**Hand-over: planetary robotics lab, university customer**

The lab needs a half-scale six-wheel planetary rover test platform with a camera head and a light arm. They try driving and vision software on it before the flight rover exists. Their own workshop will build and repair it, two a year, and students will handle it daily.

**Given**
- Wheelbase 560 mm and track 430 mm, half the flight chassis.
- Their cameras: two wide, one zoom, bodies 50.6 mm square, 56 and 130 mm long, two M4 base threads 24 mm apart. The stereo pair sits 500 mm apart, with the zoom camera between.
- 24 V on board, to suit their chargers.

**Driving**
- Every wheel is powered and steers ±80°. Every leg also swings ±30° fore and aft under power, wheels straight, for "wheel-walking".
- With any one wheel on a 100 mm block, all six still carry load.
- 130 mm free under the body on level ground.
- At least 20 mm/s. Stands and drives on 20° slopes in any heading.
- Passes a 700 mm gate at any steering angle, arm kept ahead.

**Head and arm**
- Lenses at least 700 mm up when level. Pan ±130°, tilt 50° down and 25° up.
- Arm reach 550 mm from the shoulder, with 50 g at the tip.

**General**
- 18 kg complete, for lifting in and out of the test bed.
- 1.5 hours of mixed work per charge.
- Indoors, dry, in fine abrasive sand. They want to probe the electronics without taking anything apart.
- Anyone nearby must be able to stop it by hand, and the arm must not drop when they do.

**Price:** about €40,000 each, bought parts and workshop hours included. Processes and suppliers are open.

The designer's answer:

**1. What the loads are**

I design for 19.4 kg (190 N), the sum of my mass estimates. The centre of mass is about 20 mm ahead of the middle wheels and 241 mm up.

- Wheel load: about 34 N on each front and middle wheel, 27 N on each rear one. I size parts for 100 N, three times that.
- Slope: 190 N × sin 20° = 65 N, or 0.8 N m per wheel at 76 mm radius.
- Ledge: a wheel may hook on a rock. The controller holds it to its rated 6 N m, or 79 N of thrust.
- Head: 2.7 kg jolted sideways at 2 g gives 53 N at the camera bar.

**2. Three bogies instead of a differential**

A rocker suspension needs a differential across the body, where mast and electronics must go. I use two side bogies, each carrying a front and a middle wheel, and a rear bogie lying across the frame. The rear one averages left and right, so the body rests on three points and needs no differential.

The pins lie 114 mm from the side pivots and 101 mm from the rear one. Stops at 41° and 48° let each wheel rise and drop 75 mm. A plain beam would tilt its steering axes by the same angles, so a rod 51 mm above each half-beam makes a parallelogram and keeps the legs square to the frame.

**3. Fork over the wheel**

The steering axis should cross the axle, or drive thrust turns the wheel. A one-sided leg would have to crank around the wheel and carry it overhung. A fork supports both sides. Its bridge passes 2 mm above the tread, which keeps the leg low; a pebble can wedge there, so the fork still needs a scraper or longer legs.

The rim is 0.8 mm stainless steel, 144 × 88 mm, with 24 riveted cleats 4 mm high. Welded edge rings stiffen it. A 1.5 mm rim would add 0.22 kg per wheel.

**4. One drive for twelve joints**

A 22 mm planetary gearhead gives about 2 N m, too little for a stalled wheel. A 0.12 N m gear motor with a 100:1 strain-wave reducer fits inside the drum, between fork legs 92 mm apart. The same unit swings the leg, so one set of cans, bearings and spares serves both. That serves the price.

| Axis | Needs | Has |
|---|---|---|
| Wheel, 6 | 0.8 N m on the slope, more in sand | 6 N m, 20°/s |
| Walk, 6 | 39.5 N × 0.2 m = 7.9 N m upright, 9.3 N m swung 30° | 8 N m rated, 10 N m peak, 10°/s |
| Steer, 6 | 0.8 × 100 N × 22 mm = 1.8 N m | 2 N m × 33/18 × 0.9 = 3.3 N m; rated 3 |
| Pan | about 0.3 N m to accelerate | 1.5 N m |
| Tilt | about 0.1 N m of imbalance | 1.5 N m × 32/20 × 0.9 = 2.2 N m |
| Arm base | inertia, friction and 0.3 N m on a 20° slope | 1.5 N m |
| Shoulder | about 0.9 N m outstretched with 50 g | 1.5 N m |
| Elbow | less than the shoulder | 1.5 N m |

The walk drive reaches 8 N m only if its reducer is 67% efficient. While a leg walks, its wheel is held to 3 N m, which is the 39.5 N above. Swung 30°, 39.5 N × 0.183 m and the wheel's load, 34 N × 0.062 m, make 9.3 N m, which only the peak covers. At other times a spring-applied brake holds the leg. Full thrust asks 79 N × 0.2 m = 15.8 N m, or 16.6 N m with the leg swung 30°; the brake gives 0.1 N m × 100 = 10 N m, and it isn't shown that gear friction adds the other 6.6 N m. That has to be measured; if it falls short, the leg needs a stronger brake.

A preloaded pair of 30 mm bearings carries each wheel or walk joint, so the reducer carries only torque. A small bearing in the outer fork leg steadies the wheel.

**5. Steering through a hollow spindle**

The motor stands beside the axis and drives steel spur gears of 18 and 33 teeth. This leaves the spindle hollow for the wheel motor's lead, which twists in a sleeve instead of looping round the leg. Two sealed bearings carry the spindle.

**6. Frame and deck**

Aluminium channels and cross members carry a 2 mm deck, 553 × 216 mm, its top 198 mm up. The rails stop 20 mm short of the deck's rear edge so that a raised, steered rear wheel clears them. The battery hangs under the rear deck, which moves the mass back for descents. Boards stand open on top; in the stack of three, probes reach the lower two only from the edges. Each board therefore has its 20 test points, plated holes for supplies, bus, motors and brakes, 2.5 mm inside its open right edge.

**7. Mast and camera head**

The mast must not sway at walking-pace frequencies; I ask for 10 Hz. A 25 × 2 mm aluminium tube on a rigid foot gives about 12 Hz with the 2.7 kg head. The cross members under the foot bend too and lower that; by how much has to be worked out, and they may have to be thicker. A 20 × 2 mm tube would give about 8 Hz.

The cameras sit on an 18 mm bar, 741 mm up. Four steel weights below it balance the cameras' height, so an unpowered tilt servo is not left holding them. Pan turns on its own two bearings, and its servo gives only torque.

**8. Arm**

Two 6 mm carbon tubes and three servos make a 310 mm upper arm and a 300 mm forearm. A bush opposite each horizontal servo takes side load. The five servos of head and arm are one type, again for the price.

**9. Power, stop and leads**

The pack is 24 V, 100 Wh. A latching button on posts works a relay, which cuts the 18 chassis drives and drops the brakes at once. The servos lose power 3 s later, so that the computer can lay the arm down first. One 14-core cable serves each leg, with the walk motor's own lead beside it. Wheel leads unplug at the wheel.

**Making two a year**

No part justifies a mould or die.
- Milled 6061: steering housings, carriers, fork bridges, tees, pivot plates.
- Turned: hubs, cans, drums, pins, rod sockets.
- Laser-cut and bent: deck, yoke, arm brackets, cleats. Rims are cut, rolled and seam-welded.
- Sawn tube: beams, mast, camera bar.
- Hobbed 42CrMo4: steering gears.
- Bought: motors, reducers, brakes, servos, bearings, rod ends, battery, computer, carbon tubes.

**Assembly and service**

1. Press and cross-pin the pivot shafts into their tees. Build the frame with its pivots and beams.
2. Build each steering unit, thread the wheel lead through the spindle, then fit the fork bridge.
3. Mesh each reducer in the open and lower its drum or hub over it.
4. Join walk drive, carrier and steering unit. Hang the wheel in its fork and plug it in.
5. Screw the carriers to their pins and set the rods until the legs stand upright.
6. Fit deck, battery and boards, then mast, head and arm.
7. Lay the leads, sweep every joint, zero the sensors.

**Check against the brief**

- Wheelbase, track, stereo spacing, 24 V: met. The 7-cell lithium pack charges to 29.4 V: do the lab's chargers suit it?
- Steering ±80°: met, ±90° with the leg upright.
- Leg swing ±30°: met for room, with wheels straight. One leg reaches ±45°; two neighbours swung 30° towards each other keep 4 mm between treads. Power at the ends is in doubt, as 9.3 N m nearly uses up the 10 N m peak; holding the walking wheel to 2 N m there would ask only 6.9 N m. Full wheel torque at the ends of the swing is to be tested.
- 100 mm block: met. The worst case, a middle wheel, needs about 117 mm of the 150 mm between wheels.
- Clearance 130 mm: met, 151 mm under the battery tray.
- Speed: met, 26 mm/s.
- 20° slope: met for tipping. Nose down is worst, atan(120/241) = 26° with the legs upright; swung back they lower it, so the controller walks them forward on a descent. Grip in sand is to be tested, and so is standing without power, since the wheels have no brakes. If they roll, they need some.
- Gate: met, about 601 mm at the worst steering angle.
- Lens height: met, 778 mm. Pan ±150°, tilt 60° down and 30° up: met.
- Arm: met, 610 mm with 50 g.
- Mass 18 kg: **missed**, about 19.4 kg. Twelve strain-wave drives are the main cause. Brakes on the arm will add some more: can the lab accept two people lifting it?
- Run time: to be tested. 100 Wh at about 45 W is 2.2 hours. Brakes on the arm will draw power as long as its servos do; 1.5 hours leaves them 100 Wh / 1.5 h − 45 W, just under 22 W.
- Sand: **missed** as yet, and wear is to be tested. The ball bearings are sealed. The bronze bushes in the beam eyes would take in sand through the 0.2 mm of play beside them, so an O-ring closes each end. A milled acetal guard covers the tilt gears and leaves 0.25 mm round the camera bar; the yoke's window leaves 0.3 mm along the tilt servo's case, which needs a bead of silicone at assembly. The rod ends are not sealed: a seal has to be found for the 2 mm between each and its lug, and for the other side, where only the screw's head covers the ball. The camera bar's polymer bushes and the brass ones of shoulder and elbow are open too; they turn slowly under light loads, and their wear belongs to the test. The boards are uncovered; there I traded dust protection for access. They need a hinged cover that swings up for probing, clear of the stop button. The servo leads that arch over the boards must then go round it, and cooling under it has to be checked.
- Probing: met at the driver boards, by their 20 open points each. The converter's 12, 6 and 5 V have no test points in the model yet and need them.
- Hand stop: met for the chassis drives on the level; on a slope it depends on the unbraked wheels. For the arm it is **missed** in some poses: in 3 s at 30°/s the shoulder turns 90°, so an arm that leans back is not down in time. The arm also falls if the pack itself fails. Each arm joint needs a spring-applied brake that sets when its servo loses power, so that the stop can cut the servos at once. The brakes' size, room for the base's under the shoulder, and the load the elbow's puts on the shoulder servo have to be worked out.
- Price: not costed; parts and workshop hours have to be added up against the €40,000 before release. The shared drive, the single servo type and the absence of tooling serve it.

Other weak spots:
- Only the bogies have hard stops. Software keeps the other joints from colliding.
- A rear wheel passes the frame by about 6 mm at the bogie's stop.
- If both wheels of a side bogie steer across and push on a ledge, its pivot bearings see 2 × (79 N × 181 mm + 34 N × 116 mm) = 36 N m. Over 25 mm that is about 1.5 kN on each, above its static rating; the rear pivot's can see about 1.2 kN. The controller holds such pairs to a third of the torque against ledges until the pivots have larger bearings and are tested; that leaves about 17 N m, or 0.7 kN on each bearing, at a side pivot.
- The drivers alone let a stalled wheel reach 10 N m. If the controller fails to hold it to 6 N m, the leg can slip past its brake, so the wheels' drivers need a lower current limit.

To the lab: the model that follows does not have the arm's brakes, the pivots' larger bearings, the converter's test points, the forks' scrapers or longer legs, the rod ends' seals or the boards' cover yet. Please don't build from it until the arm has its brakes and you have answered the questions about weight and chargers. The rest can come later, but before the rover first drives in sand.

design.py (build123d, millimetres) builds the pieces and their assembly, and ends with product, the parts list, where each made piece names the folder of its shop programs. Its other words: bodies: what moves as one, the first standing still; joins: how the copies of a body hold; joints: a tree, each at 0 in the pose drawn; stops: copies that meet at the end of a range; loops: pins that close a linkage; couples: gears, screws, belts and cables; rolls: how it runs on the floor; cables: drawn only; order: each copy with the way it comes from, and how far; show: about six seconds of the product at work; along: threaded on before the wire is fixed; yearly: how many are made in a year; spec: the ratings, loads, sizes and flows of such a product; drives: what moves each axis; tools: tool points with their payload; tolerances: datums, sizes and fits that matter, by piece. Part 1 of 4:

FILE: design.py
"""Half-scale six-wheel planetary rover test platform: three bogies, 18 chassis drives, camera head and arm."""
import math

from build123d import *


# ---------------------------------------------------------------- sizes
# Stance; x is forward
WHEEL_PITCH, TRACK = 280, 430
STEER, PAN, TILT = -25, -32, 42
ARM_YAW, SHOULDER, ELBOW = -28, 15, 114

# Wheel
RIM_D, RIM_W, RIM_T = 144, 88, 0.8
RIM_BORE = RIM_D - 2 * RIM_T
RIM_SEAM = 0.4
BEAD_T, BEAD_H = 2, 2
DISC_T, DISC_OUT, DISC_WINDOW, DISC_WINDOWS, DISC_WINDOW_PCD = 1.5, 10, 27, 8, 104
TABS, TAB_W, TAB_H, TAB_PLAY = 4, 8, 11, 0.1  # the disc's bent tabs share a rivet with every third outer cleat
CLEATS, CLEAT_L, CLEAT_H, CLEAT_FOOT, CLEAT_T, CLEAT_PAD = 12, 44, 4, 8.5, 1, 5
RIVET_D, RIVET_HOLE, RIVET_X, RIVET_Y = 2, 2.1, 4.8, 18
RIM_TURN = 90 / CLEATS - 90  # the seam lies between two cleats
AXLE_Z = RIM_D / 2 + CLEAT_H

# Drive of wheel and walk joints; z runs from the reducer's seat to the motor's tail
MOTOR_D, MOTOR_L, MOTOR_HEAD_L, MOTOR_PILOT, MOTOR_PCD, MOTOR_SHAFT, MOTOR_FLAT = 22, 53, 27, 10, 17, 4, 1.5
WAVE_D, WAVE_T, WAVE_PILOT, WAVE_PCD, WAVE_RATIO, WAVE_SCREW_Z = 40, 7, 31, 35, 100, (-7.5, -13)
CUP_D, CUP_L, BOSS_D, BOSS_Z, BOSS_PCD, DOWEL_X, HOUSING_DOWEL = 28, 19, 18, -23, 12, 6.5, 5
DOWEL_D, WHEEL_DOWEL, WALK_DOWEL = 3, 8, 12
DIAMOND_D, DIAMOND_LAND, DIAMOND_ANGLE = 2.98, 1, 30  # the dowels' heads, in the flexspline's 3 H7 holes
MAIN_BORE, MAIN_D, MAIN_W, MAIN_Z = 30, 42, 7, 6  # bearing 71806
NIP = 0.02  # sleeve and carrier are fitted so much too long: they clamp the inner rings, which preloads the pair
CAN_L, CAN_FLOOR, CAN_FLANGE, CAN_PCD, NOTCH, NOTCH_H, NOTCH_ANGLE = 58, 4, 5, 26, 6, 7, 60
HUB_D, HUB_ROOM, HUB_FLOOR, HUB_END, HUB_FLANGE, HUB_FLANGE_T, HUB_PCD = 48, 40.6, -20, -26, 64, 4.5, 56
STUB_D, STUB_END, STUB_BEARING, STUB_W = 6, -33, 13, 5  # bearing 686
RING_THREAD, RING_D, RING_L, RING_LIP, RING_BORE = 46, 50, 9, 2.5, 38.5
NOSE_D, NOSE_L, SLEEVE_D = 33.5, 4, 36
DRUM_FLANGE, DRUM_STEP, DRUM_FLAT = 52, -12, 25
CLAMP_X, CLAMP_Z, CLAMP_W, CLAMP_LIFT = 3, -16.5, 7, 4
BRAKE_D, BRAKE_L, BRAKE_SCREWS = 22, 18, [(-7, 0), (7, 0)]  # in the nose of the leg's cover
BRAKE_SHAFT_Z, BRAKE_SHAFT_L, BRAKE_FLATS, BRAKE_WAY = -9.5, 74, (6, 12), 5
LEG_CABLE, MOTOR_LEAD, RIBBON = 5, 3, 1  # 14 and 6 cores of AWG 28; a 6-way ribbon 7.6 wide
WHEEL_SOCKET, WHEEL_SOCKET_R, WHEEL_PLUG_L = (5.9, 6.9, 7.7), 11.3, 12  # in the can's notch

# Fork
FORK_HALF, FORK_T, FORK_W, FORK_EYE, FORK_LIP = 46, 4, 26, 35, 1.5
BRIDGE_Z, BRIDGE_T, BRIDGE_SCREW_X, GROOVE_W = 154, 6, 8.5, 4
BRIDGE_TOP = BRIDGE_Z + BRIDGE_T
HOLDER_D, HOLDER_L, HOLDER_PILOT = 32, 5.5, 16

# Steering housing; y runs inboard from the steering axis
FLOOR_Z, HOUSING_Z, WALK_Z, HOUSING_TOP, CAP_TOP = 161, 168, 200, 236, 256
HOUSING_HALF, HOUSING_BACK, HOUSING_FRONT, HOUSING_KNEE, HOUSING_CORNER = 14, -32, 20, 202, 3
SPIGOT_H, SPIGOT_PLAY, GEAR_R, PINION_R = 2, 0.01, 12.9, 11.6  # the floor's spigot has the gear room's outline
STEER_MODULE, STEER_PINION, STEER_GEAR = 0.7, 18, 33
COLUMN_X = -STEER_MODULE * (STEER_PINION + STEER_GEAR) / 2
GEAR_ROOM, STEER_MOTOR_Z, STEER_MOTOR_L, STEER_MOTOR_D, STEER_HEAD_L, STEER_SHAFT_L = 8.5, 185, 68, 17, 42, 15
SMALL_BORE, SMALL_D, SMALL_W, SMALL_RING = 10, 19, 5, 12.8  # bearing 6800
STEER_D, STEER_W, STEER_RING, STEER_LIP = 22, 6, 13.7, 18  # bearing 6900
SMALL_SEAT, STEER_SEAT = SMALL_D - 0.01, STEER_D - 0.01  # M7
CLIP_GROOVE, CLIP_W = 9.6, 1.1  # for DIN 471 10 x 1
SPINDLE_FLANGE, SPINDLE_FLANGE_T, SPINDLE_PCD, SPINDLE_BORE, SPINDLE_TOP = 23, 3, 17.5, 4.5, 185
SPINDLE_MOUTH, SPINDLE_MOUTH_L, LINER_L, SLEEVING_BORE = 6, 10, 6, 4.2
SLEEVING_Z = BRIDGE_TOP - SPINDLE_FLANGE_T + SPINDLE_MOUTH_L
KEY, KEY_L, KEYWAY = 3, 8, 6.4
JOURNAL_D, JOURNAL_L, PINION_BUSH_L = 8, 5.3, 6
WINDOW_Z, WINDOW_W, WINDOW_H = 185, 11, 8
WAY_X, WAY_Z, WAY_D, WAY_ANGLE = -4, 219.5, 7, 30  # the leg cable's way rises from under the cover to the top of the drum
WAY_SPOT_D, WAY_SPOT = 8, 13.5  # spot face under the cover, square to the way and so far from its middle
RIBBON_WAY, RIBBON_WAY_X, RIBBON_WAY_H = (6, 9), 10, 18
FLOOR_SCREWS = [(x, y) for x in (-28, 16) for y in (-10, 10)]
CAP_D, CAP_FLANGE_T, CAP_SCREW = 25, 2.5, 10.5
COVER_R, COVER_DROP, COVER_H, COVER_NOSE_D, COVER_NOSE_H, COVER_SCREW = 16, 21, 21, 27, 39, 10.5
TILT_SENSOR, TILT_SENSOR_DROP = (10, 10, 3), 21.5  # under the cover
LEG_SOCKET, LEG_SOCKET_AT, LEG_SOCKET_TURN = (5, 11, 7), (10.5, -6), -23  # along the cover's wall
DRIVE_Y = HOUSING_HALF - HUB_END

# Bogies; x runs along the beam, y toward the frame
BEAM_Y, BEAM_Z, BEAM_D, BEAM_WALL = 140, 181, 16, 1.5
SIDE_SWING, REAR_SWING = 41, 48  # each wheel rises and drops 75
LINK_X, LINK_Z, LINK_Y, LINK_D = 26, 51, 21, 5
SIDE_HALF, REAR_HALF = WHEEL_PITCH / 2 - LINK_X, 101
EYE_D, EYE_W, EYE_SPIGOT, EYE_PIN, EYE_BUSH = 22, 15, 20, 10, 12  # spigot, pin and bush
EYE_FLOAT, PIN_FLANGE, PIN_SCREW = 0.2, 18, 6
EYE_SEAL_D, EYE_SEAL_H = 14.6, 0.7  # recess for an O-ring 12 x 1 round each end of the bush
BEAM_SEAT, BEAM_DOWEL, TEE_DOWEL = 13.2, 8, 27  # reamed end; cross pins from the tube's end and from its middle
TEE_L, TEE_BLOCK = 70, 36
EAR_Y, EAR_T, EAR_GRIP, EAR_R, LUG_R = 10, 6, 9, 9.5, 7.5
PLATE_Y, PLATE_T, PLATE_HALF, PIVOT_D, PIVOT_L = 26, 6, 34, 24, 30
SHANK_D, SHANK_L, PIVOT_TAIL = 12, 13, 3
SHANK_DOWEL = 7  # the shaft's cross pin, from the tee's face
MAGNET_D, MAGNET_H, MAGNET_GAP, MAGNET_SEAT, MAGNET_PILOT = 6, 2.5, 3, 2, 4
PLATE_SCREWS = [(x, z) for x in (-22, 22) for z in (-7, 7)]
STOP_D, STOP_L = 8, 16
STOP_Z = (EYE_D + STOP_D) / 2 / math.cos(math.radians(SIDE_SWING))
TEE_LOW = STOP_Z * math.cos(math.radians(REAR_SWING)) - STOP_D / 2  # the rear tee lies with this face up
CARRIER_D, COLLAR_R, CARRIER_FLOOR, LEAD_HOLE = 37, 19, 3.5, 6
CARRIER_Y = DRIVE_Y + MAIN_Z + 2 * MAIN_W - NIP
CARRIER_END = DRIVE_Y + CAN_L + CARRIER_FLOOR
LEAD_Y = DRIVE_Y + CAN_L - NOTCH_H / 2
ROD_END_L, ROD_END_THREAD, ROD_END_W = 27, 7, 8

# Frame
RAIL_H, RAIL_W, RAIL_T, MEMBER_T, DECK_T = 30, 15, 2, 8, 2
FRAME_HALF = BEAM_Y - PLATE_Y - PLATE_T
FRAME_REAR, FRAME_FRONT = -WHEEL_PITCH + PLATE_Y + PLATE_T, 305
PACKER_T = 20  # the rails end so far short of the deck, clear of a rear wheel that is raised and steered
RAIL_REAR = FRAME_REAR + PACKER_T
DECK_Z = BEAM_Z + RAIL_H / 2
DECK_TOP = DECK_Z + DECK_T
BOGIE_X = WHEEL_PITCH / 2
MEMBER_X = [BOGIE_X - 22, BOGIE_X + 22, FRAME_FRONT - MEMBER_T / 2]
MEMBER_SCREW_Y, MEMBER_HOLE, MEMBER_HOLE_Y = 24, 16, 52
MEMBER_BUSHES = {RAIL_REAR + MEMBER_T / 2: [MEMBER_HOLE_Y], MEMBER_X[0]: [-MEMBER_HOLE_Y, MEMBER_HOLE_Y]}  # where leads pass
RAIL_SCREW_X, RAIL_SCREW_Y = (-212, -45, 85, 265), FRAME_HALF - 8
SENSOR_Y, SENSOR_SCREW = 70, 7

# Electrics
BATTERY, BATTERY_X, BATTERY_PLUG = (135, 70, 38), -134, (32, 9, 16)  # far back, against pitching over downhill
PAD, PAD_Y, PAD_GAP, TRAY_POST = (70, 20, 7), 25, 5, 8
PLUG_IN, PLUG_DROP, POLE_PITCH = 6, 12, 8
BATTERY_Z = DECK_Z - PAD_GAP - BATTERY[2]
TRAY_DEPTH = DECK_TOP - TRAY_POST - BATTERY_Z
TRAY_T, TRAY_L, TRAY_FOOT, TRAY_TAB, TRAY_TAB_W = 1.5, 100, 16, 14, 40
TRAY_SCREWS = [(x, y) for x in (-38, 38) for y in (-47, 47)]
BOARD, BOARD_T, BOARD_AT, BOARD_LIFT, BOARD_GAP = (120, 90), 1.6, (-122, -50), 8, 16
BOARD_SCREWS = [(x, y) for x in (-55, 55) for y in (-40, 40)]
TEST_HOLE, TEST_POINTS = 1, [(start + 2.54 * k, 2.5 - BOARD[1] / 2) for start, count in ((-34, 12), (27, 8)) for k in range(count)]  # plated, between the sockets of the open right edge
BOARD_LEG_Y, BOARD_POWER_X, BOARD_BUS_X, BOARD_SENSOR_X, TERMINAL_PITCH = (-18, 18), 2, 19, -42, 5  # sockets along the edges
COMPUTER, COMPUTER_AT = (100, 92, 54), (-84, 50)  # a cased unit
CONVERTER, CONVERTER_AT = (50, 76, 24), (-180, 56)
SERVO_CARD, SERVO_CARD_AT = (36, 58, 14), (-221, -56)
RELAY, RELAY_AT, LEVEL, LEVEL_AT = (70, 46, 28), (22, 0), (28, 28, 10), (86, 0)  # under the deck
UNIT_INSET = 7
HUB_CARD, HUB_CARD_Y, HUB_PORTS = (54, 42), 4, [(8, 34), (25, 34), (42, 34), (25, 20)]
HUB_FACE = HUB_CARD_Y + BOARD_T + 10
STOP_AT, STOP_THREAD, JACK_AT, JACK_THREAD = (-236, 62), 16, (20, 84), 8
STOP_POST, STOP_PLATE, STOP_SCREWS = 45, (24, 50, 3), [(0, -19), (0, 19)]  # the button stands above all round it
DECK_CABLE_HOLE, DECK_CABLE_AT = 16, (-46, -8)
CLIPS = {"mid right": (-6, -95, 20), "front right": (268, -82, 175), "front left": (268, 88, 182), "mid left": (-14, 66, -86),  # x, y, heading
         "rear right": (-194, -101, -5), "rear left": (-214, 50, -90)}

# Mast and head
MAST_X, MAST_D, MAST_WALL, MAST_TOP = 150, 25, 2, 613
FOOT, FOOT_T, FOOT_D, FOOT_H = (60, 62), 5, 36, 28
HEAD_D, HEAD_FLANGE_T = 29, 5
HEAD_SPIGOT, PAN_SPAN, PAN_STUB, PAN_STUB_TOP, PAN_SCREW_Z = 30, 19, 6, 652, 648
PAN_THREAD, PAN_THREAD_L, PAN_LIP, PAN_LIP_T = 8, 5.5, 17, 1.5  # M8 x 1
PAN_BLOCK, PAN_ROOM, COUPLER_D, COUPLER_L = (36, 62, 13), 23, 13, 17
PAN_SCREWS = [(x, y) for x in (-14, 14) for y in (-16, 36)]
TIE_Z = (272, 536)
TILT_Z, BASELINE = 741, 500
YOKE_T, YOKE_R, YOKE_HALF, YOKE_DEPTH, YOKE_DROP, YOKE_RISE, GUSSET = 3, 4, 64, 70, 84, 20, 42
BAR_D, BAR_WALL, BAR_L, BUSH_D, BUSH_FLANGE = 18, 3, 550, 20, 1
BAR_SIDE = YOKE_HALF + YOKE_T + BUSH_FLANGE + 0.2
TILT_MODULE, TILT_PINION, TILT_GEAR, TILT_FACE, TILT_HUB, TILT_SERVO = 1, 20, 32, 6, 25, (-10, -24)  # gears behind the right counterweight, under a guard
GUARD_T, GUARD_H, GUARD_FLANGE, GUARD_SCREWS = 1.5, 17.5, 3, [(-25, 11), (0, -43), (25, 11)]
GUARD_ROOM = [(0, 0, 18), (-20, -17, 6.5), (-20, -30, 6.5), (20, -30, 6.5), (20, -17, 6.5)]  # round the gears, the servo's case and its screws
CAMERA, WIDE_L, ZOOM_L, CAMERA_PLATE, CAMERA_Z, CAMERA_X, CAMERA_SCREW, CAMERA_PLUG = 50.6, 56, 130, 3, 37, -6, 12, 8
SADDLE, SADDLE_Z = (24, 36), 5
HANGER_Y, HANGER_T, HANGER_W, HANGER_TOP = 105, 16, 30, 17
WEIGHT, WEIGHT_AT, WEIGHT_SCREW = (75, 28, 10), (15, -48), 22

# Standard servo: z = 0 under its lugs, on the output axis
SERVO_L, SERVO_W, SERVO_OFFSET, SERVO_BELOW, SERVO_ABOVE, SERVO_LUG = 40, 20, 10, 27, 10, 2.5
SERVO_SCREWS = [(SERVO_OFFSET + x, y) for x in (-24, 24) for y in (-5, 5)]
SPLINE_D, SPLINE_Z, HORN_Z, HORN_D, HORN_PCD = 6, 14, 16, 24, 16
SPLINE_TEETH, SPLINE_ROOT, SPLINE_PLAY = 25, 5.4, 0.04  # 25T servo spline: a hub slides on by hand, and its centre screw holds it
PINION_Z, PINION_TOP = 12, 18.5  # the tilt pinion's faces
SERVO_PLAY, SERVO_NOTCH = 0.6, (4, 4.5)  # windows, and the notch that lets the lead through

# Arm
ARM_AT, ARM_POST = (280, 35), 10
BASE_BLOCK, BASE_D, BASE_LONG = (58, 26, 11), 23, 19  # bearing block over the base servo
BASE_Z = SERVO_LUG + BASE_BLOCK[2]
BASE_TOP = BASE_Z + PAN_SPAN + 4
BRACKET_T, BRACKET_R = 3, 3
CRADLE_DROP, CRADLE_X, CRADLE_FRONT, CRADLE_BACK, CRADLE_HUB, CRADLE_HIGH, CRADLE_LOW = 20, (-41, 21), 8, -22.5, -7, 15, 8
CLEVIS_HALF, CLEVIS_W, CLEVIS_REACH, MARKER_Z = 24, 24, 36, 22
SOCKET_FLANGE, SOCKET_T, SOCKET_D, SOCKET_L = 22, 3, 10, 17
ARM_ROD_D, ARM_ROD_L, FERRULE_L, FERRULE_BORE, FERRULE_STUD, BALL_D = 6, 242, 17, 13, 9.5, 25
ARM_ROD_Z = CLEVIS_REACH + BRACKET_T + SOCKET_T
UPPER_ARM = ARM_ROD_Z + ARM_ROD_L + SOCKET_T + BRACKET_T + CRADLE_DROP
FOREARM = ARM_ROD_Z + ARM_ROD_L + FERRULE_L - FERRULE_BORE + 12

PITCH = {2: 0.4, 2.5: 0.45, 3: 0.5, 4: 0.7, 5: 0.8, 6: 1, 8: 1.25}
CORE = {2: 1.6, 2.5: 2.05, 3: 2.5, 4: 3.3, 5: 4.2, 6: 5, 8: 6.8}
CLEAR = {2: 2.4, 2.5: 2.9, 3: 3.4, 4: 4.5, 5: 5.5}
SUNK = 2.24  # ISO 10642 head over its thread
LEAD_IN = 0.4
EDGE_BREAK = 0.3  # on rims, rails and deck, which are too large to tumble
CLINCH = 4.2  # hole for an M3 self-clinching nut
DOWEL_SEAT, GLUE_GAP = 0.02, 0.2  # a pressed pin's hole is so much smaller, a bonded tube's so much larger
CENTRE = [(0, 0)]


# ---------------------------------------------------------------- features
def top(z):
    return Plane.XY.offset(z)


def under(z):
    """Looks down; its points are (x, -y)."""
    return Plane((0, 0, z), (1, 0, 0), (0, 0, -1))


def front(y):
    """Looks along -y; its points are (x, z)."""
    return Plane((0, y, 0), (1, 0, 0), (0, -1, 0))


def back(y):
    """Looks along +y; its points are (x, -z)."""
    return Plane((0, y, 0), (1, 0, 0), (0, 1, 0))


def right(x):
    """Looks along +x; its points are (y, z)."""
    return Plane((x, 0, 0), (0, 1, 0), (1, 0, 0))


def left(x):
    """Looks along -x; its points are (y, -z)."""
    return Plane((x, 0, 0), (0, 1, 0), (-1, 0, 0))


def ring_of(count, pcd, start=0, at=(0, 0)):
    turns = [math.radians(start + 360 * k / count) for k in range(count)]
    return [(at[0] + pcd / 2 * math.cos(a), at[1] + pcd / 2 * math.sin(a)) for a in turns]


def flipped(spots):
    return [(u, -v) for u, v in spots]


def turned(*outline, plane=Plane.XY, mode=Mode.ADD):
    """Revolves an outline of (radius, height) about the plane's normal."""
    with BuildSketch(Plane(plane.origin, plane.x_dir, -plane.y_dir)) as half:
        Polygon(*outline, align=None)
    revolve(half.sketch, Axis(plane.origin, plane.z_dir), mode=mode)


def boss(d, height, plane, spots=CENTRE, mode=Mode.ADD):
    with BuildSketch(plane) as circles:
        with Locations(*spots):
            Circle(d / 2)
    extrude(circles.sketch, height, dir=plane.z_dir, mode=mode)


def holes(d, depth, plane, spots=CENTRE):
    boss(d, -depth, plane, spots, Mode.SUBTRACT)


def tapped(m, depth, plane, spots=CENTRE):
    """Blind threads, drilled two pitches deeper."""
    holes(m, depth, plane, spots)
    holes(CORE[m], depth + 2 * PITCH[m], plane, spots)


def countersunk(m, depth, plane, spots):
    holes(CLEAR[m], depth, plane, spots)
    for spot in spots:
        turned((0, 0), (SUNK * m / 2, 0), (0, -SUNK * m / 2), plane=plane.shift_origin(plane.from_local_coords(spot)), mode=Mode.SUBTRACT)


def socket_hole(d, depth, plane, spot=(0, 0)):
    """A bore with a lead-in."""
    turned((0, 0), (d / 2 + LEAD_IN, 0), (d / 2, -LEAD_IN), (d / 2, -depth), (0, -depth), plane=plane.shift_origin(plane.from_local_coords(spot)), mode=Mode.SUBTRACT)


def block(length, width, height, plane, spots=CENTRE, corner=0, mode=Mode.ADD):
    with BuildSketch(plane) as plan:
        with Locations(*spots):
            RectangleRounded(length, width, corner) if corner else Rectangle(length, width)
    extrude(plan.sketch, height, dir=plane.z_dir, mode=mode)


def pocket(length, width, depth, plane, spots=CENTRE, corner=0):
    block(length, width, -depth, plane, spots, corner, Mode.SUBTRACT)


def wrapped(*circles):
    """The face inside a belt round circles (x, y, radius), given anticlockwise; radius 0 is a corner."""
    normals = []
    for (x0, y0, r0), (x1, y1, r1) in zip(circles, circles[1:] + circles[:1]):
        normals.append(math.atan2(y1 - y0, x1 - x0) - math.acos((r0 - r1) / math.hypot(x1 - x0, y1 - y0)))
    on = lambda c, a: (c[0] + c[2] * math.cos(a), c[1] + c[2] * math.sin(a))
    edges = []
    for k, circle in enumerate(circles):
        arrive, leave = normals[k - 1], normals[k]
        if circle[2]:
            edges.append(Edge.make_three_point_arc(on(circle, arrive), on(circle, arrive + (leave - arrive) % math.tau / 2), on(circle, leave)))
        edges.append(Edge.make_line(on(circle, leave), on(circles[(k + 1) % len(circles)], leave)))
    return Face(Wire(edges))


def belted(circles, height, plane, mode=Mode.ADD):
    extrude(plane * wrapped(*circles), height, dir=plane.z_dir, mode=mode)


def near(sketch, *spots):
    return [sketch.vertices().sort_by_distance((*spot, 0))[0] for spot in spots]


def bent(corners, t, radius, width, plane):
    """Sheet bent along a middle line of corners, as wide as given along the plane's normal."""
    with BuildSketch(plane) as section:
        with BuildLine():
            FilletPolyline(*corners, radius=radius + t / 2)
            offset(amount=t / 2, side=Side.BOTH, kind=Kind.INTERSECTION)
        make_face()
        for end, inner in ((corners[0], corners[1]), (corners[-1], corners[-2])):
            way = (Vector(end) - Vector(inner)).normalized()
            with Locations(Vector(end) + way * t):
                Rectangle(2 * t, 2 * t, mode=Mode.SUBTRACT)
    extrude(section.sketch, width, dir=plane.z_dir)


def teeth(module, count, height, plane, backlash=0.06):
    """A 20 degree involute spur gear with a tooth on the plane's x axis."""
    pitch = module * count / 2
    base, root, tip = pitch * math.cos(math.radians(20)), pitch - 1.25 * module, pitch + module
    involute = lambda r: math.sqrt(max(r / base, 1) ** 2 - 1) - math.acos(min(base / r, 1))
    half = lambda r: (math.pi * module / 2 - backlash) / 2 / pitch + involute(pitch) - involute(r)
    on = lambda r, a: (r * math.cos(a), r * math.sin(a))
    foot, step, edges = max(base, root), math.tau / count, []
    for a in (k * step for k in range(count)):
        for side in (-1, 1):
            edges.append(Edge.make_three_point_arc(*(on(r, a + side * half(r)) for r in (foot, pitch, tip))))
            if foot > root:
                edges.append(Edge.make_line(on(root, a + side * half(foot)), on(foot, a + side * half(foot))))
        edges.append(Edge.make_three_point_arc(on(tip, a - half(tip)), on(tip, a), on(tip, a + half(tip))))
        edges.append(Edge.make_three_point_arc(on(root, a + half(foot)), on(root, a + step / 2), on(root, a + step - half(foot))))
    extrude(plane * Face(Wire(edges)), height, dir=plane.z_dir)


def tube(d, bore, length):
    with BuildPart() as piece:
        boss(d, length, top(0))
        holes(bore, length, top(length))
    return piece.part


def other_hand(part):
    with BuildPart() as piece:
        add(part)
        mirror(about=Plane.YZ, mode=Mode.REPLACE)
    return piece.part


# ---------------------------------------------------------------- wheel
def cleat_seats():
    """Row, and angle about the axle."""
    return [(row, 90 + 360 * (k + row / 2) / CLEATS) for row in (0, 1) for k in range(CLEATS)]


RIM_HOLES = [((angle - RIM_TURN) % 360, (row - 0.5) * CLEAT_L + y) for row, angle in cleat_seats() for y in (-RIVET_Y, RIVET_Y)]


def make_wheel_rim():
    with BuildPart() as rim:
        boss(RIM_D, RIM_W, top(-RIM_W / 2))
        chamfer(rim.edges().filter_by(GeomType.CIRCLE), EDGE_BREAK)
        holes(RIM_BORE, RIM_W, top(RIM_W / 2))
        pocket(RIM_D, RIM_SEAM, RIM_W, top(RIM_W / 2), [(RIM_D / 2, 0)])  # root gap of the welded seam
        with Locations(*(Rot(0, 0, angle) * right(RIM_D / 2).location * Pos(0, z) for angle, z in RIM_HOLES)):
            Cylinder(RIVET_HOLE / 2, 4 * RIM_T, mode=Mode.SUBTRACT)
    return rim.part


def make_rim_bead():
    return tube(RIM_BORE - 0.1, RIM_BORE - 2 * BEAD_H, BEAD_T)


def make_wheel_disc():
    face, rivet_z = RIM_BORE / 2 - TAB_PLAY, DISC_OUT + DISC_T / 2 + RIVET_Y - CLEAT_L / 2
    root = face - 3 * DISC_T
    with BuildPart() as disc:
        boss(RIM_BORE - 0.1, DISC_T, top(0))
        holes(HUB_D + 0.2, DISC_T, top(DISC_T))
        holes(DISC_WINDOW, DISC_T, top(DISC_T), ring_of(DISC_WINDOWS, DISC_WINDOW_PCD, 180 / DISC_WINDOWS))
        holes(CLEAR[3], DISC_T, top(DISC_T), ring_of(6, HUB_PCD))
        for k in range(TABS):
            turn = (0, 0, 360 * k / TABS)
            pocket(10, TAB_W + 2 * DISC_T, DISC_T, top(DISC_T).rotated(turn), [(root + 5, 0)], corner=0.7)  # bend relief
            bent([(root - 1, DISC_T / 2), (face - DISC_T / 2, DISC_T / 2), (face - DISC_T / 2, TAB_H)], DISC_T, DISC_T, TAB_W, Plane(Rot(*turn) * front(TAB_W / 2).location))
            holes(RIVET_HOLE, DISC_T, Plane(Rot(*turn) * right(face).location), [(0, rivet_z)])
    return disc.part


def make_cleat():
    with BuildPart() as cleat:
        bent([(CLEAT_FOOT - CLEAT_T / 2, CLEAT_T / 2), (0, CLEAT_T / 2), (0, CLEAT_H)], CLEAT_T, CLEAT_T, CLEAT_L, front(CLEAT_L / 2))
        pocket(4 * CLEAT_T + 0.4, 2 * CLEAT_PAD, CLEAT_H, top(CLEAT_H), [(-CLEAT_T / 2, y) for y in (-CLEAT_L / 2, CLEAT_L / 2)])  # the blade ends short of the rivets' pads
        holes(RIVET_HOLE, CLEAT_T, top(CLEAT_T), [(RIVET_X, y) for y in (-RIVET_Y, RIVET_Y)])
    return cleat.part


def hub_mouth(*floor):
    """From the outside of a hub over its ring thread and into its bearing seat and reducer room."""
    thread, relief = RING_THREAD / 2, MOUTH_Z - 8.5
    return [(HUB_D / 2, relief), (thread - 0.7, relief), (thread - 0.7, relief + 2), (thread, relief + 2), (thread, MOUTH_Z - 0.7), (thread - 0.7, MOUTH_Z),
            (MAIN_D / 2 + 0.3, MOUTH_Z), (MAIN_D / 2, MOUTH_Z - 0.3), (MAIN_D / 2, MAIN_Z), (HUB_ROOM / 2, MAIN_Z), *floor,
            (BOSS_D / 2 + 0.32, HUB_FLOOR), (BOSS_D / 2 + 0.02, HUB_FLOOR - 0.3), (BOSS_D / 2 + 0.02, BOSS_Z), (0, BOSS_Z)]


WHEEL_MIDDLE = CAN_L - FORK_HALF
PAIR_END = MAIN_Z + 2 * MAIN_W
MOUTH_Z = PAIR_END - 0.2
HUB_SEAT = WHEEL_MIDDLE - DISC_OUT + DISC_T / 2
BOSS_DOWELS = [(-DOWEL_X, 0), (DOWEL_X, 0)]
BOSS_SCREWS = ring_of(4, BOSS_PCD, 45)
CAN_SCREWS = ring_of(6, CAN_PCD, 90)


def boss_holes():
    """The recess centres the flexspline's boss, four screws hold it, and two diamond dowels carry its torque."""
    holes(3.2, BOSS_Z - HUB_END, top(BOSS_Z), BOSS_SCREWS)
    holes(DOWEL_D - DOWEL_SEAT, BOSS_Z - HUB_END, top(BOSS_Z), BOSS_DOWELS)


WHEEL_SHANK = BOSS_Z - HUB_END
WALK_SHANK = WHEEL_SHANK + HOUSING_DOWEL


def diamond():
    """The four flanks of a dowel's head, run out to their corners."""
    slope = math.tan(math.radians(DIAMOND_ANGLE))
    waist = DIAMOND_LAND / 2 + DIAMOND_D / 2 * slope
    return [(waist, 0), (0, waist / slope), (-waist, 0), (0, -waist / slope)]


def diamond_dowel(shank, length):
    """Its ground shank is pressed in; its head bears on two lands along y, and is relieved along x."""
    r, head = DOWEL_D / 2, DIAMOND_D / 2
    with BuildPart() as dowel:
        turned((0, 0), (r - LEAD_IN, 0), (r, LEAD_IN), (r, shank), (head, shank), (head, length - LEAD_IN), (head - LEAD_IN, length), (0, length))
        with BuildSketch(top(shank)):
            Circle(DOWEL_D)
            Polygon(*diamond(), align=None, mode=Mode.SUBTRACT)
        extrude(amount=length - shank, mode=Mode.SUBTRACT)
    return dowel.part


def make_dowel_3x8():
    return diamond_dowel(WHEEL_SHANK, WHEEL_DOWEL)


def make_dowel_3x12():
    return diamond_dowel(WALK_SHANK, WALK_DOWEL)


def make_wheel_hub():
    stub, flange = STUB_D / 2 - 0.01, HUB_SEAT + HUB_FLANGE_T  # the stub slides in its bearing
    with BuildPart() as hub:
        turned((0, STUB_END), (stub - 0.5, STUB_END), (stub, STUB_END + 0.5), (stub, HUB_END), (HUB_D / 2 - 2, HUB_END), (HUB_D / 2, HUB_END + 2),
               (HUB_D / 2, HUB_SEAT), (HUB_FLANGE / 2, HUB_SEAT), (HUB_FLANGE / 2, flange), (HUB_D / 2, flange), *hub_mouth((HUB_ROOM / 2, HUB_FLOOR)))
        holes(3, HUB_FLANGE_T, top(flange), ring_of(6, HUB_PCD))
        boss_holes()
    return hub.part


def make_walk_drum():
    cup = CUP_D / 2 + 1
    with BuildPart() as drum:
        turned((0, HUB_END), (DRUM_FLANGE / 2 - 0.5, HUB_END), (DRUM_FLANGE / 2, HUB_END + 0.5), (DRUM_FLANGE / 2, DRUM_STEP), (HUB_D / 2, DRUM_STEP),
               *hub_mouth((HUB_ROOM / 2, DRUM_STEP), (cup, DRUM_STEP), (cup, HUB_FLOOR)))
        boss_holes()
        holes(BRAKE_WAY, BOSS_Z - HUB_END, top(BOSS_Z))
        pocket(20, DRUM_STEP - HUB_END, 2, front(-DRUM_FLAT - 2), [(0, (HUB_END + DRUM_STEP) / 2)])
        tapped(3, 6, front(-DRUM_FLAT), [(-CLAMP_X, CLAMP_Z), (CLAMP_X, CLAMP_Z)])  # for the cable's clamp, either hand
    return drum.part


def make_brake_shaft():  # from the wave generator to the brake
    with BuildPart() as shaft:
        boss(MOTOR_SHAFT, -BRAKE_SHAFT_L, top(0))
        for end, flat in zip((top(0), under(-BRAKE_SHAFT_L)), BRAKE_FLATS):
            pocket(2, MOTOR_SHAFT, flat, end, [(MOTOR_FLAT + 1, 0)])
    return shaft.part


def make_bearing_ring():
    """Knurled outside; it clamps the outer rings."""
    lip = RING_L - RING_LIP
    with BuildPart() as ring:
        turned((RING_THREAD / 2, 0), (RING_D / 2 - 0.4, 0), (RING_D / 2, 0.4), (RING_D / 2, RING_L - 0.6), (RING_D / 2 - 0.6, RING_L), (RING_BORE / 2, RING_L),
               (RING_BORE / 2, lip), (RING_THREAD / 2 + 0.2, lip), (RING_THREAD / 2 + 0.2, lip - 2), (RING_THREAD / 2, lip - 2))
    return ring.part


def lead_notch(z):
    pocket(12, NOTCH, NOTCH_H, top(z).rotated((0, 0, -NOTCH_ANGLE)), [(MAIN_BORE / 2, 0)])


def make_motor_can():
    seat, tail = PAIR_END, MAIN_BORE / 2 - 0.02
    with BuildPart() as can:
        turned((MOTOR_PILOT / 2 + 0.02, 1), (WAVE_PILOT / 2 + 0.02, 1), (WAVE_PILOT / 2 + 0.02, 0), (WAVE_D / 2, 0), (WAVE_D / 2, CAN_FLANGE), (16, CAN_FLANGE), (16, MAIN_Z),
               (MAIN_BORE / 2, MAIN_Z), (MAIN_BORE / 2, seat), (tail, seat + 0.5), (tail, CAN_L - 0.4), (tail - 0.4, CAN_L),
               (MOTOR_D / 2 + 0.1 + LEAD_IN, CAN_L), (MOTOR_D / 2 + 0.1, CAN_L - LEAD_IN), (MOTOR_D / 2 + 0.1, CAN_FLOOR), (MOTOR_PILOT / 2 + 0.02, CAN_FLOOR))
        holes(2.5, CAN_FLANGE, top(CAN_FLANGE), ring_of(4, WAVE_PCD, 45))
        countersunk(2, CAN_FLOOR - 1, under(1), ring_of(2, MOTOR_PCD))
        tapped(2, 7.5, top(CAN_L), CAN_SCREWS)
        lead_notch(CAN_L)
    return can.part


def make_can_sleeve():
    start = PAIR_END - NIP
    with BuildPart() as sleeve:
        turned((MAIN_BORE / 2 + 0.43, start), (NOSE_D / 2, start), (NOSE_D / 2, start + NOSE_L), (SLEEVE_D / 2, start + NOSE_L), (SLEEVE_D / 2, CAN_L),
               (MAIN_BORE / 2 + 0.03, CAN_L), (MAIN_BORE / 2 + 0.03, start + 0.4))
        lead_notch(CAN_L)
    return sleeve.part


# ---------------------------------------------------------------- fork
FORK_H = BRIDGE_TOP + FORK_LIP - AXLE_Z
FORK_SCREWS = [(x, BRIDGE_TOP - BRIDGE_T / 2 - AXLE_Z) for x in (-BRIDGE_SCREW_X, BRIDGE_SCREW_X)]


def fork_leg():
    with BuildPart() as leg:
        with BuildSketch() as plan:
            Circle(FORK_EYE / 2)
            Rectangle(FORK_W, FORK_H, align=(Align.CENTER, Align.MIN))
            fillet(near(plan, (-FORK_W / 2, 11), (FORK_W / 2, 11)), 10)
            with Locations((0, 36), (0, 62)):
                SlotOverall(19, 10, rotation=90, mode=Mode.SUBTRACT)
        extrude(amount=FORK_T)
        countersunk(2, FORK_T, top(FORK_T), CAN_SCREWS)
        countersunk(3, FORK_T, top(FORK_T), FORK_SCREWS)
    return leg.part


def make_inner_fork_leg():
    with BuildPart() as leg:
        add(fork_leg())
        pocket(GROOVE_W, 2 * (BRIDGE_T + FORK_LIP + 0.5), FORK_T, top(FORK_T), [(0, FORK_H)])  # the lead's way into the bridge
    return leg.part


def make_outer_fork_leg():
    with BuildPart() as leg:
        add(fork_leg())
        holes(HOLDER_PILOT, FORK_T, top(FORK_T))
    return leg.part


def make_stub_holder():
    pilot, seat, floor = HOLDER_PILOT / 2 - 0.03, STUB_BEARING / 2 - 0.005, HOLDER_L - STUB_W
    with BuildPart() as holder:
        turned((0, -FORK_T), (pilot - 0.4, -FORK_T), (pilot, 0.4 - FORK_T), (pilot, 0), (HOLDER_D / 2, 0), (HOLDER_D / 2, HOLDER_L), (seat + 0.4, HOLDER_L),
               (seat, HOLDER_L - 0.4), (seat, floor), (5.5, floor), (5.5, floor - 1), (0, floor - 1))
        holes(2, HOLDER_L, under(0), CAN_SCREWS)
    return holder.part


def make_fork_bridge():
    with BuildPart() as bridge:
        block(FORK_W, 2 * FORK_HALF, BRIDGE_T, top(0))
        holes(SPINDLE_FLANGE + 0.04, SPINDLE_FLANGE_T, top(BRIDGE_T))
        pocket(FORK_W - 6, 20, 2, top(BRIDGE_T), [(0, -24), (0, 24)], corner=3.5)
        with BuildSketch(top(1)):  # for the wheel motor's lead
            with Locations((0, FORK_HALF / 2 + 1)):
                SlotOverall(FORK_HALF + 8, GROOVE_W, rotation=90)
        extrude(amount=BRIDGE_T, mode=Mode.SUBTRACT)
        countersunk(3, BRIDGE_T, under(0), ring_of(4, SPINDLE_PCD, 45))
        ends = [(x, BRIDGE_T / 2) for x, _ in FORK_SCREWS]
        tapped(3, 7, front(-FORK_HALF), ends)
        tapped(3, 7, back(FORK_HALF), flipped(ends))
    return bridge.part


# ---------------------------------------------------------------- steering
CLIP_Z = HOUSING_Z + GEAR_ROOM + STEER_W
KEY_Z = HOUSING_Z + GEAR_ROOM / 2
SPLIT_Z = HOUSING_Z - SPIGOT_H
STEER_SCREWS = [spot for k, spot in enumerate(ring_of(6, MOTOR_PCD)) if k % 3]  # about the motor's axis
CAP_SCREWS = [(x, y) for x in (-CAP_SCREW, CAP_SCREW) for y in (-CAP_SCREW, CAP_SCREW)]
COVER_SCREWS = [(x, -COVER_DROP) for x in (-COVER_SCREW, COVER_SCREW)]


def clip_groove(r, z):
    return [(r, z), (CLIP_GROOVE / 2, z), (CLIP_GROOVE / 2, z + CLIP_W), (r, z + CLIP_W)]


def make_steering_spindle():  # hollow for the wheel motor's lead
    foot, r, mouth = BRIDGE_TOP - SPINDLE_FLANGE_T, SMALL_BORE / 2, SPINDLE_MOUTH / 2
    with BuildPart() as spindle:
        turned((mouth + 1, foot), (SPINDLE_FLANGE / 2 - 0.3, foot), (SPINDLE_FLANGE / 2, foot + 0.3), (SPINDLE_FLANGE / 2, BRIDGE_TOP), (STEER_RING / 2, BRIDGE_TOP),
               (STEER_RING / 2, HOUSING_Z - STEER_W), (r, HOUSING_Z - STEER_W), *clip_groove(r, CLIP_Z),
               (r, SPINDLE_TOP - 0.4), (r - 0.4, SPINDLE_TOP), (SPINDLE_BORE / 2, SPINDLE_TOP), (SPINDLE_BORE / 2, foot + SPINDLE_MOUTH_L), (mouth, foot + SPINDLE_MOUTH_L), (mouth, foot + 1))
        pocket(GROOVE_W, SPINDLE_FLANGE, SPINDLE_FLANGE_T, top(BRIDGE_TOP), [(0, SPINDLE_FLANGE / 2)])  # the lead bends up through this slot
        holes(3, SPINDLE_FLANGE_T, top(BRIDGE_TOP), ring_of(4, SPINDLE_PCD, 45))
        with BuildSketch(right(r - 1.8)):  # keyseat for DIN 6885
            with Locations((0, KEY_Z)):
                SlotOverall(KEY_L, KEY, rotation=90)
        extrude(amount=KEY, mode=Mode.SUBTRACT)
    return spindle.part


def make_steering_gear():
    with BuildPart() as gear:
        boss(STEER_RING, GEAR_ROOM, top(0))
        teeth(STEER_MODULE, STEER_GEAR, GEAR_ROOM - 1, top(0.5))
        holes(SMALL_BORE + 0.02, GEAR_ROOM, top(GEAR_ROOM))
        pocket(KEYWAY, KEY, GEAR_ROOM, top(GEAR_ROOM), [(KEYWAY / 2, 0)])
    return gear.part


def make_steering_pinion():
    """Runs in two bushes, so that the gear motor's shaft gives only torque, through its flat."""
    r, low, high, tip = JOURNAL_D / 2 - 0.01, -JOURNAL_L, GEAR_ROOM + JOURNAL_L, STEER_MOTOR_Z - STEER_SHAFT_L - HOUSING_Z
    with BuildPart() as pinion:
        turned((0, low), (r - 0.4, low), (r, low + 0.4), (r, 0.1), (r + 1, 0.1), (r + 1, GEAR_ROOM - 0.1), (r, GEAR_ROOM - 0.1), (r, high - 0.4), (r - 0.4, high), (0, high))
        teeth(STEER_MODULE, STEER_PINION, GEAR_ROOM - 1, top(0.5))
        holes(4.5, tip - low, under(low))
        with BuildSketch(top(tip)):
            Circle(MOTOR_SHAFT / 2 + 0.02)
            with Locations((MOTOR_FLAT + 1.02, 0)):
                Rectangle(2, MOTOR_SHAFT, mode=Mode.SUBTRACT)
        extrude(amount=high, mode=Mode.SUBTRACT)
    return pinion.part


def housing_plan(z, height, mode=Mode.ADD):
    with BuildSketch(top(z)) as plan:
        with Locations(((HOUSING_BACK + HOUSING_FRONT) / 2, 0)):
            Rectangle(HOUSING_FRONT - HOUSING_BACK, 2 * HOUSING_HALF)
        chamfer(plan.vertices().group_by(Axis.X)[0], HOUSING_CORNER)
        chamfer(plan.vertices().group_by(Axis.X)[-1], HOUSING_CORNER / 2)
    extrude(plan.sketch, height, mode=mode)


def gear_room(less=0):
    return [(0, 0, GEAR_R - less), (COLUMN_X, 0, PINION_R - less)]


def make_steering_housing_a():
    column, axis = [(COLUMN_X, 0)], lambda spots: [(x, WALK_Z + z) for x, z in spots]
    with BuildPart() as housing:
        with BuildSketch(Plane.XZ):
            Polygon((HOUSING_BACK, SPLIT_Z), (HOUSING_FRONT, SPLIT_Z), (HOUSING_FRONT, HOUSING_KNEE), (COLUMN_X + HOUSING_HALF, HOUSING_TOP), (HOUSING_BACK, HOUSING_TOP), align=None)
        extrude(amount=HOUSING_HALF, both=True)
        housing_plan(SPLIT_Z, HOUSING_TOP - SPLIT_Z, Mode.INTERSECT)
        # gear room, bearing seat and motor bore
        belted(gear_room(), SPIGOT_H + GEAR_ROOM, top(SPLIT_Z), Mode.SUBTRACT)
        socket_hole(STEER_D + 0.01, STEER_W, under(HOUSING_Z + GEAR_ROOM))
        holes(STEER_LIP, CLIP_Z + CLIP_W + 0.2 - HOUSING_Z, under(HOUSING_Z))
        holes(WINDOW_W - 0.5, WINDOW_Z + WINDOW_H - 0.5 - HOUSING_Z, under(HOUSING_Z))
        socket_hole(MOTOR_D + 0.1, HOUSING_TOP - STEER_MOTOR_Z, top(HOUSING_TOP), column[0])
        holes(MOTOR_PILOT, STEER_MOTOR_Z - HOUSING_Z, top(STEER_MOTOR_Z), column)  # takes the motor's pilot and the pinion's bush
        countersunk(2.5, STEER_MOTOR_Z - HOUSING_Z - GEAR_ROOM, under(HOUSING_Z + GEAR_ROOM), [(COLUMN_X + x, y) for x, y in STEER_SCREWS])
        tapped(2.5, 7, under(SPLIT_Z), FLOOR_SCREWS)
        tapped(2, 4.5, top(HOUSING_TOP), [(COLUMN_X + x, y) for x, y in CAP_SCREWS])
        # ways for the leads
        pocket(*RIBBON_WAY, RIBBON_WAY_H, top(HOUSING_TOP), [(COLUMN_X + RIBBON_WAY_X, 0)], corner=2.2)
        spot_face = Plane(Pos(WAY_X, 0, WAY_Z) * Rot(WAY_ANGLE + 90, 0, 0)).offset(WAY_SPOT)
        boss(WAY_SPOT_D, WAY_SPOT_D, spot_face, mode=Mode.SUBTRACT)
        holes(WAY_D, 3 * HOUSING_HALF, spot_face)
        pocket(WINDOW_W, WINDOW_H, HOUSING_HALF, front(-HOUSING_HALF), [(0, WINDOW_Z + WINDOW_H / 2)], corner=2.5)
        # seats of the walk drum and of the cover
        holes(CLEAR[3], 2 * HOUSING_HALF, front(-HOUSING_HALF), axis(BOSS_SCREWS))
        tapped(2.5, 5, front(-HOUSING_HALF), axis(COVER_SCREWS))
        holes(BRAKE_WAY, 2 * HOUSING_HALF, front(-HOUSING_HALF), axis(CENTRE))
        holes(3.01, HOUSING_DOWEL + 0.5, back(HOUSING_HALF), flipped(axis(BOSS_DOWELS)))
    return housing.part


def make_steering_housing_b():
    return other_hand(make_steering_housing_a())


def make_housing_floor():
    with BuildPart() as floor:
        housing_plan(FLOOR_Z, SPLIT_Z - FLOOR_Z)
        belted(gear_room(SPIGOT_PLAY), SPIGOT_H, top(SPLIT_Z))  # sets its two seats in line with the housing's
        chamfer(floor.faces().sort_by(Axis.Z)[-1].edges(), LEAD_IN)
        socket_hole(STEER_SEAT, STEER_W, top(HOUSING_Z))
        holes(STEER_LIP, HOUSING_Z - FLOOR_Z, top(HOUSING_Z))
        socket_hole(MOTOR_PILOT, PINION_BUSH_L, top(HOUSING_Z), (COLUMN_X, 0))
        countersunk(2.5, SPLIT_Z - FLOOR_Z, under(FLOOR_Z), FLOOR_SCREWS)
    return floor.part


def make_motor_cap():
    height = CAP_TOP - HOUSING_TOP
    with BuildPart() as cap:
        block(2 * HOUSING_HALF, 2 * HOUSING_HALF, CAP_FLANGE_T, top(0), corner=3.5)
        turned((0, 0), (CAP_D / 2, 0), (CAP_D / 2, height - 0.8), (CAP_D / 2 - 0.8, height), (0, height))
        holes(CAP_D - 2.4, height - 1.5, under(0))
        holes(CLEAR[2], CAP_FLANGE_T, top(CAP_FLANGE_T), CAP_SCREWS)
    return cap.part


def make_sensor_cover():
    with BuildPart() as cover:
        belted([(0, 0, COVER_R + 1), (0, -COVER_DROP, COVER_R - 1)], COVER_H, top(0))
        turned((0, 0), (COVER_NOSE_D / 2, 0), (COVER_NOSE_D / 2, COVER_NOSE_H - 0.8), (COVER_NOSE_D / 2 - 0.8, COVER_NOSE_H), (0, COVER_NOSE_H))
        belted([(0, 0, COVER_R - 0.5), (0, -COVER_DROP - 5, 5.5)], COVER_H - 2, top(0), Mode.SUBTRACT)
        holes(BRAKE_D + 0.2, COVER_NOSE_H - 2, under(0))  # seat of the brake
        countersunk(2, 2, top(COVER_NOSE_H), BRAKE_SCREWS)
        holes(CLEAR[2.5], COVER_H, top(COVER_H), COVER_SCREWS)
    return cover.part


# ---------------------------------------------------------------- bogies
EAR_Z, LUG_Z = BEAM_Z - WALK_Z, BEAM_Z + LINK_Z - WALK_Z


def carrier_tube():
    """The socket for a motor can, along y."""
    turned((0, CARRIER_Y), (NOSE_D / 2, CARRIER_Y), (NOSE_D / 2, CARRIER_Y + NOSE_L), (CARRIER_D / 2, CARRIER_Y + NOSE_L), (CARRIER_D / 2, CARRIER_END), (0, CARRIER_END), plane=back(0))


def carrier_bore():
    socket_hole(MAIN_BORE, DRIVE_Y + CAN_L - CARRIER_Y, front(CARRIER_Y))
    holes(LEAD_HOLE, COLLAR_R, left(-COLLAR_R), [(LEAD_Y, 0)])  # the walk motor's lead leaves sideways
    countersunk(2, CARRIER_FLOOR, back(CARRIER_END), CAN_SCREWS)


def make_side_carrier_a():
    face = front(TRACK / 2 - BEAM_Y + EAR_Y)
    with BuildPart() as carrier:
        carrier_tube()
        belted([(0, 0, COLLAR_R), (LINK_X, EAR_Z, EAR_R), (0, LUG_Z, LUG_R)], -EAR_T, face)
        belted([(0, 0, COLLAR_R), (LINK_X, EAR_Z, EAR_R)], -EAR_GRIP, face)
        carrier_bore()
        holes(PIN_SCREW, EAR_GRIP, face, [(LINK_X, EAR_Z)])
        holes(5, EAR_T, face, [(0, LUG_Z)])
    return carrier.part


def make_side_carrier_b():
    return other_hand(make_side_carrier_a())


def make_rear_carrier_a():
    pin, face = TRACK / 2 - REAR_HALF, EAR_Y + EAR_T
    start, low, high = pin - LINK_X - LUG_R, EAR_Z - EAR_R, LUG_Z + LUG_R
    with BuildPart() as carrier:
        carrier_tube()
        with BuildSketch(front(CARRIER_END)) as collar:
            add(wrapped((0, 0, COLLAR_R), (EAR_Y, low, 0), (face, low, 0), (face, high, 0), (EAR_Y, high, 0)))
            add(wrapped((0, 0, COLLAR_R), (EAR_Y, low, 0), (EAR_Y + EAR_GRIP, low, 0)))
            fillet(near(collar, (face, 13)), 5.5)
        extrude(amount=CARRIER_END - start)
        belted([(CARRIER_END - 1, low, 0), (pin, EAR_Z, EAR_R), (CARRIER_END - 1, EAR_Z + EAR_R, 0)], EAR_GRIP, right(EAR_Y))
        carrier_bore()
        holes(PIN_SCREW, EAR_GRIP, right(EAR_Y + EAR_GRIP), [(pin, EAR_Z)])
        holes(5, 2 * face, right(face), [(pin - LINK_X, LUG_Z)])
    return carrier.part


def make_rear_carrier_b():
    return other_hand(make_rear_carrier_a())


def make_carrier_pin():
    """Hollow; a screw through it clamps its flange on the carrier's ear, and the beam's eye turns on it."""
    r, end, bore = EYE_PIN / 2 - 0.01, (EYE_W + EYE_FLOAT) / 2, PIN_SCREW / 2 + 0.05
    with BuildPart() as piece:
        turned((bore, -end), (r - 0.3, -end), (r, 0.3 - end), (r, end), (PIN_FLANGE / 2, end), (PIN_FLANGE / 2, EAR_Y - 0.3), (PIN_FLANGE / 2 - 0.3, EAR_Y), (bore, EAR_Y))
    return piece.part


def beam_dowels(half):
    """Along the beam from its middle: two in the tee, then one in each eye."""
    return [-TEE_DOWEL, TEE_DOWEL, *(s * (half - EYE_D / 2 - BEAM_DOWEL) for s in (-1, 1))]


def beam(half):
    """Its four pin holes are reamed in one jig: they centre the tee and set both eyes parallel to the pivot."""
    length = 2 * half - EYE_D
    with BuildPart() as piece:
        add(tube(BEAM_D, BEAM_D - 2 * BEAM_WALL, length))
        for end in (under(0), top(length)):
            holes(BEAM_SEAT, EYE_SPIGOT + 1, end)
        holes(3 - DOWEL_SEAT, BEAM_D, right(BEAM_D / 2), [(0, length / 2 + z) for z in beam_dowels(half)])
    return piece.part


def make_side_beam():
    return beam(SIDE_HALF)


def make_rear_beam():
    return beam(REAR_HALF)

def make_beam_eye():
    r, spigot = EYE_D / 2, BEAM_SEAT / 2 - 0.03
    with BuildPart() as eye:
        Sphere(r)
        turned((0, 0), (r, 0), (r, r), (spigot, r), (spigot, r + EYE_SPIGOT - 0.6), (spigot - 0.6, r + EYE_SPIGOT), (0, r + EYE_SPIGOT))
        pocket(2 * r, 2 * r, r - EYE_W / 2, front(-r))
        pocket(2 * r, 2 * r, r - EYE_W / 2, back(r))
        for end in (front(-EYE_W / 2), back(EYE_W / 2)):
            holes(EYE_SEAL_D, EYE_SEAL_H, end)
        socket_hole(EYE_BUSH, EYE_W, front(EYE_SEAL_H - EYE_W / 2))
        holes(3, EYE_W, front(-EYE_W / 2), [(0, r + BEAM_DOWEL)])
    return eye.part


def make_beam_tee():
    face = PLATE_Y - 1
    with BuildPart() as tee:
        boss(EYE_D, TEE_L, right(-TEE_L / 2))
        with BuildSketch(right(-TEE_BLOCK / 2)) as section:
            Circle(EYE_D / 2)
            Polygon((0, -TEE_LOW), (face, -TEE_LOW), (face, EYE_D / 2), (0, EYE_D / 2), align=None)
            fillet(near(section, (6, -TEE_LOW)), 8.5)
        extrude(amount=TEE_BLOCK)
        socket_hole(BEAM_D + GLUE_GAP, TEE_L, right(TEE_L / 2))
        socket_hole(SHANK_D, SHANK_L + 0.5, back(face))
        holes(3, face, back(face))  # lets the air out
        holes(3, EYE_D, back(EYE_D / 2), [(-TEE_DOWEL, 0), (TEE_DOWEL, 0)])
        holes(3 - DOWEL_SEAT, EYE_D, top(EYE_D / 2), [(0, face - SHANK_DOWEL)])
    return tee.part


def make_pivot_shaft():
    shank, r, start, end = SHANK_D / 2 + 0.015, SMALL_BORE / 2 - 0.005, -1 - SHANK_L, PIVOT_L + PIVOT_TAIL
    with BuildPart() as shaft:
        turned((0, start), (shank - 0.5, start), (shank, start + 0.5), (shank, -1), (SMALL_RING / 2, -1), (SMALL_RING / 2, 0), (r, 0), *clip_groove(r, PIVOT_L), (r, end - 0.5), (r - 0.5, end), (0, end))
        holes(MAGNET_PILOT, MAGNET_PILOT + 0.5, top(end))
        holes(3 - DOWEL_SEAT, 2 * shank, front(-shank), [(0, -1 - SHANK_DOWEL)])
    return shaft.part


def make_magnet_holder():  # centres the magnet and keeps it off the steel
    pilot, r, seat, end = MAGNET_PILOT / 2 - 0.03, MAGNET_D / 2 + 1.5, MAGNET_D / 2 + 0.05, MAGNET_GAP + MAGNET_SEAT
    with BuildPart() as holder:
        turned((0, -MAGNET_PILOT), (pilot - 0.3, -MAGNET_PILOT), (pilot, 0.3 - MAGNET_PILOT), (pilot, 0), (r, 0), (r, end), (seat, end), (seat, MAGNET_GAP), (0, MAGNET_GAP))
    return holder.part


def make_pivot_plate():
    face, low = front(PLATE_Y), 3 - RAIL_H / 2
    with BuildPart() as plate:
        belted([(3 - PLATE_HALF, low, 3), (PLATE_HALF - 3, low, 3), (LINK_X, LINK_Z, PLATE_HALF - LINK_X), (-LINK_X, LINK_Z, PLATE_HALF - LINK_X)], -PLATE_T, face)
        boss(PIVOT_D, -PIVOT_L, face)
        for end in (face, back(PLATE_Y + PIVOT_L)):
            socket_hole(SMALL_SEAT, PIVOT_L, end)
        holes(STOP_D - DOWEL_SEAT, PLATE_T, face, [(0, STOP_Z)])
        holes(5, PLATE_T, face, [(-LINK_X, LINK_Z), (LINK_X, LINK_Z)])
        countersunk(4, PLATE_T, face, PLATE_SCREWS)
        holes(3, 4, under(-PIVOT_D / 2), [(0, -PLATE_Y - PIVOT_L / 2)])
    return plate.part


def make_pivot_spacer():
    half, r = PIVOT_L / 2 - SMALL_W, SMALL_SEAT / 2 - 0.03
    with BuildPart() as spacer:
        turned((7.5, -half), (r, -half), (r, -1.575), (9, -1.575), (9, 1.575), (r, 1.575), (r, half), (7.5, half))
    return spacer.part


def link_rod(span):
    half = span / 2 - ROD_END_L + ROD_END_THREAD
    with BuildPart() as rod:
        turned((0, -half), (LINK_D / 2 - 0.6, -half), (LINK_D / 2, 0.6 - half), (LINK_D / 2, half - 0.6), (LINK_D / 2 - 0.6, half), (0, half))
    return rod.part


def make_side_link():
    return link_rod(SIDE_HALF)


def make_rear_link():
    return link_rod(REAR_HALF)


# ---------------------------------------------------------------- frame
RAIL_END_SCREWS = [(x, z) for x in (RAIL_REAR + MEMBER_T / 2, *MEMBER_X) for z in (-7, 7)]
MEMBER_HALF, TENON = FRAME_HALF - RAIL_T, RAIL_H / 2 - RAIL_T - 0.4


def make_frame_rail():
    with BuildPart() as rail:
        middle = [((RAIL_REAR + FRAME_FRONT) / 2, 0)]
        block(FRAME_FRONT - RAIL_REAR, RAIL_H, RAIL_W, back(0), middle)
        chamfer(rail.edges().group_by(Axis.Y)[0] + rail.edges().filter_by(Axis.Y), EDGE_BREAK)
        pocket(FRAME_FRONT - RAIL_REAR, RAIL_H - 2 * RAIL_T, RAIL_W - RAIL_T, back(RAIL_W), middle)
        holes(CLEAR[4], RAIL_T, front(0), RAIL_END_SCREWS)
        holes(PIVOT_D + 0.5, RAIL_T, front(0), [(BOGIE_X, 0)])
        holes(CLINCH, RAIL_H, top(RAIL_H / 2), [(x, FRAME_HALF - RAIL_SCREW_Y) for x in RAIL_SCREW_X])
    return rail.part
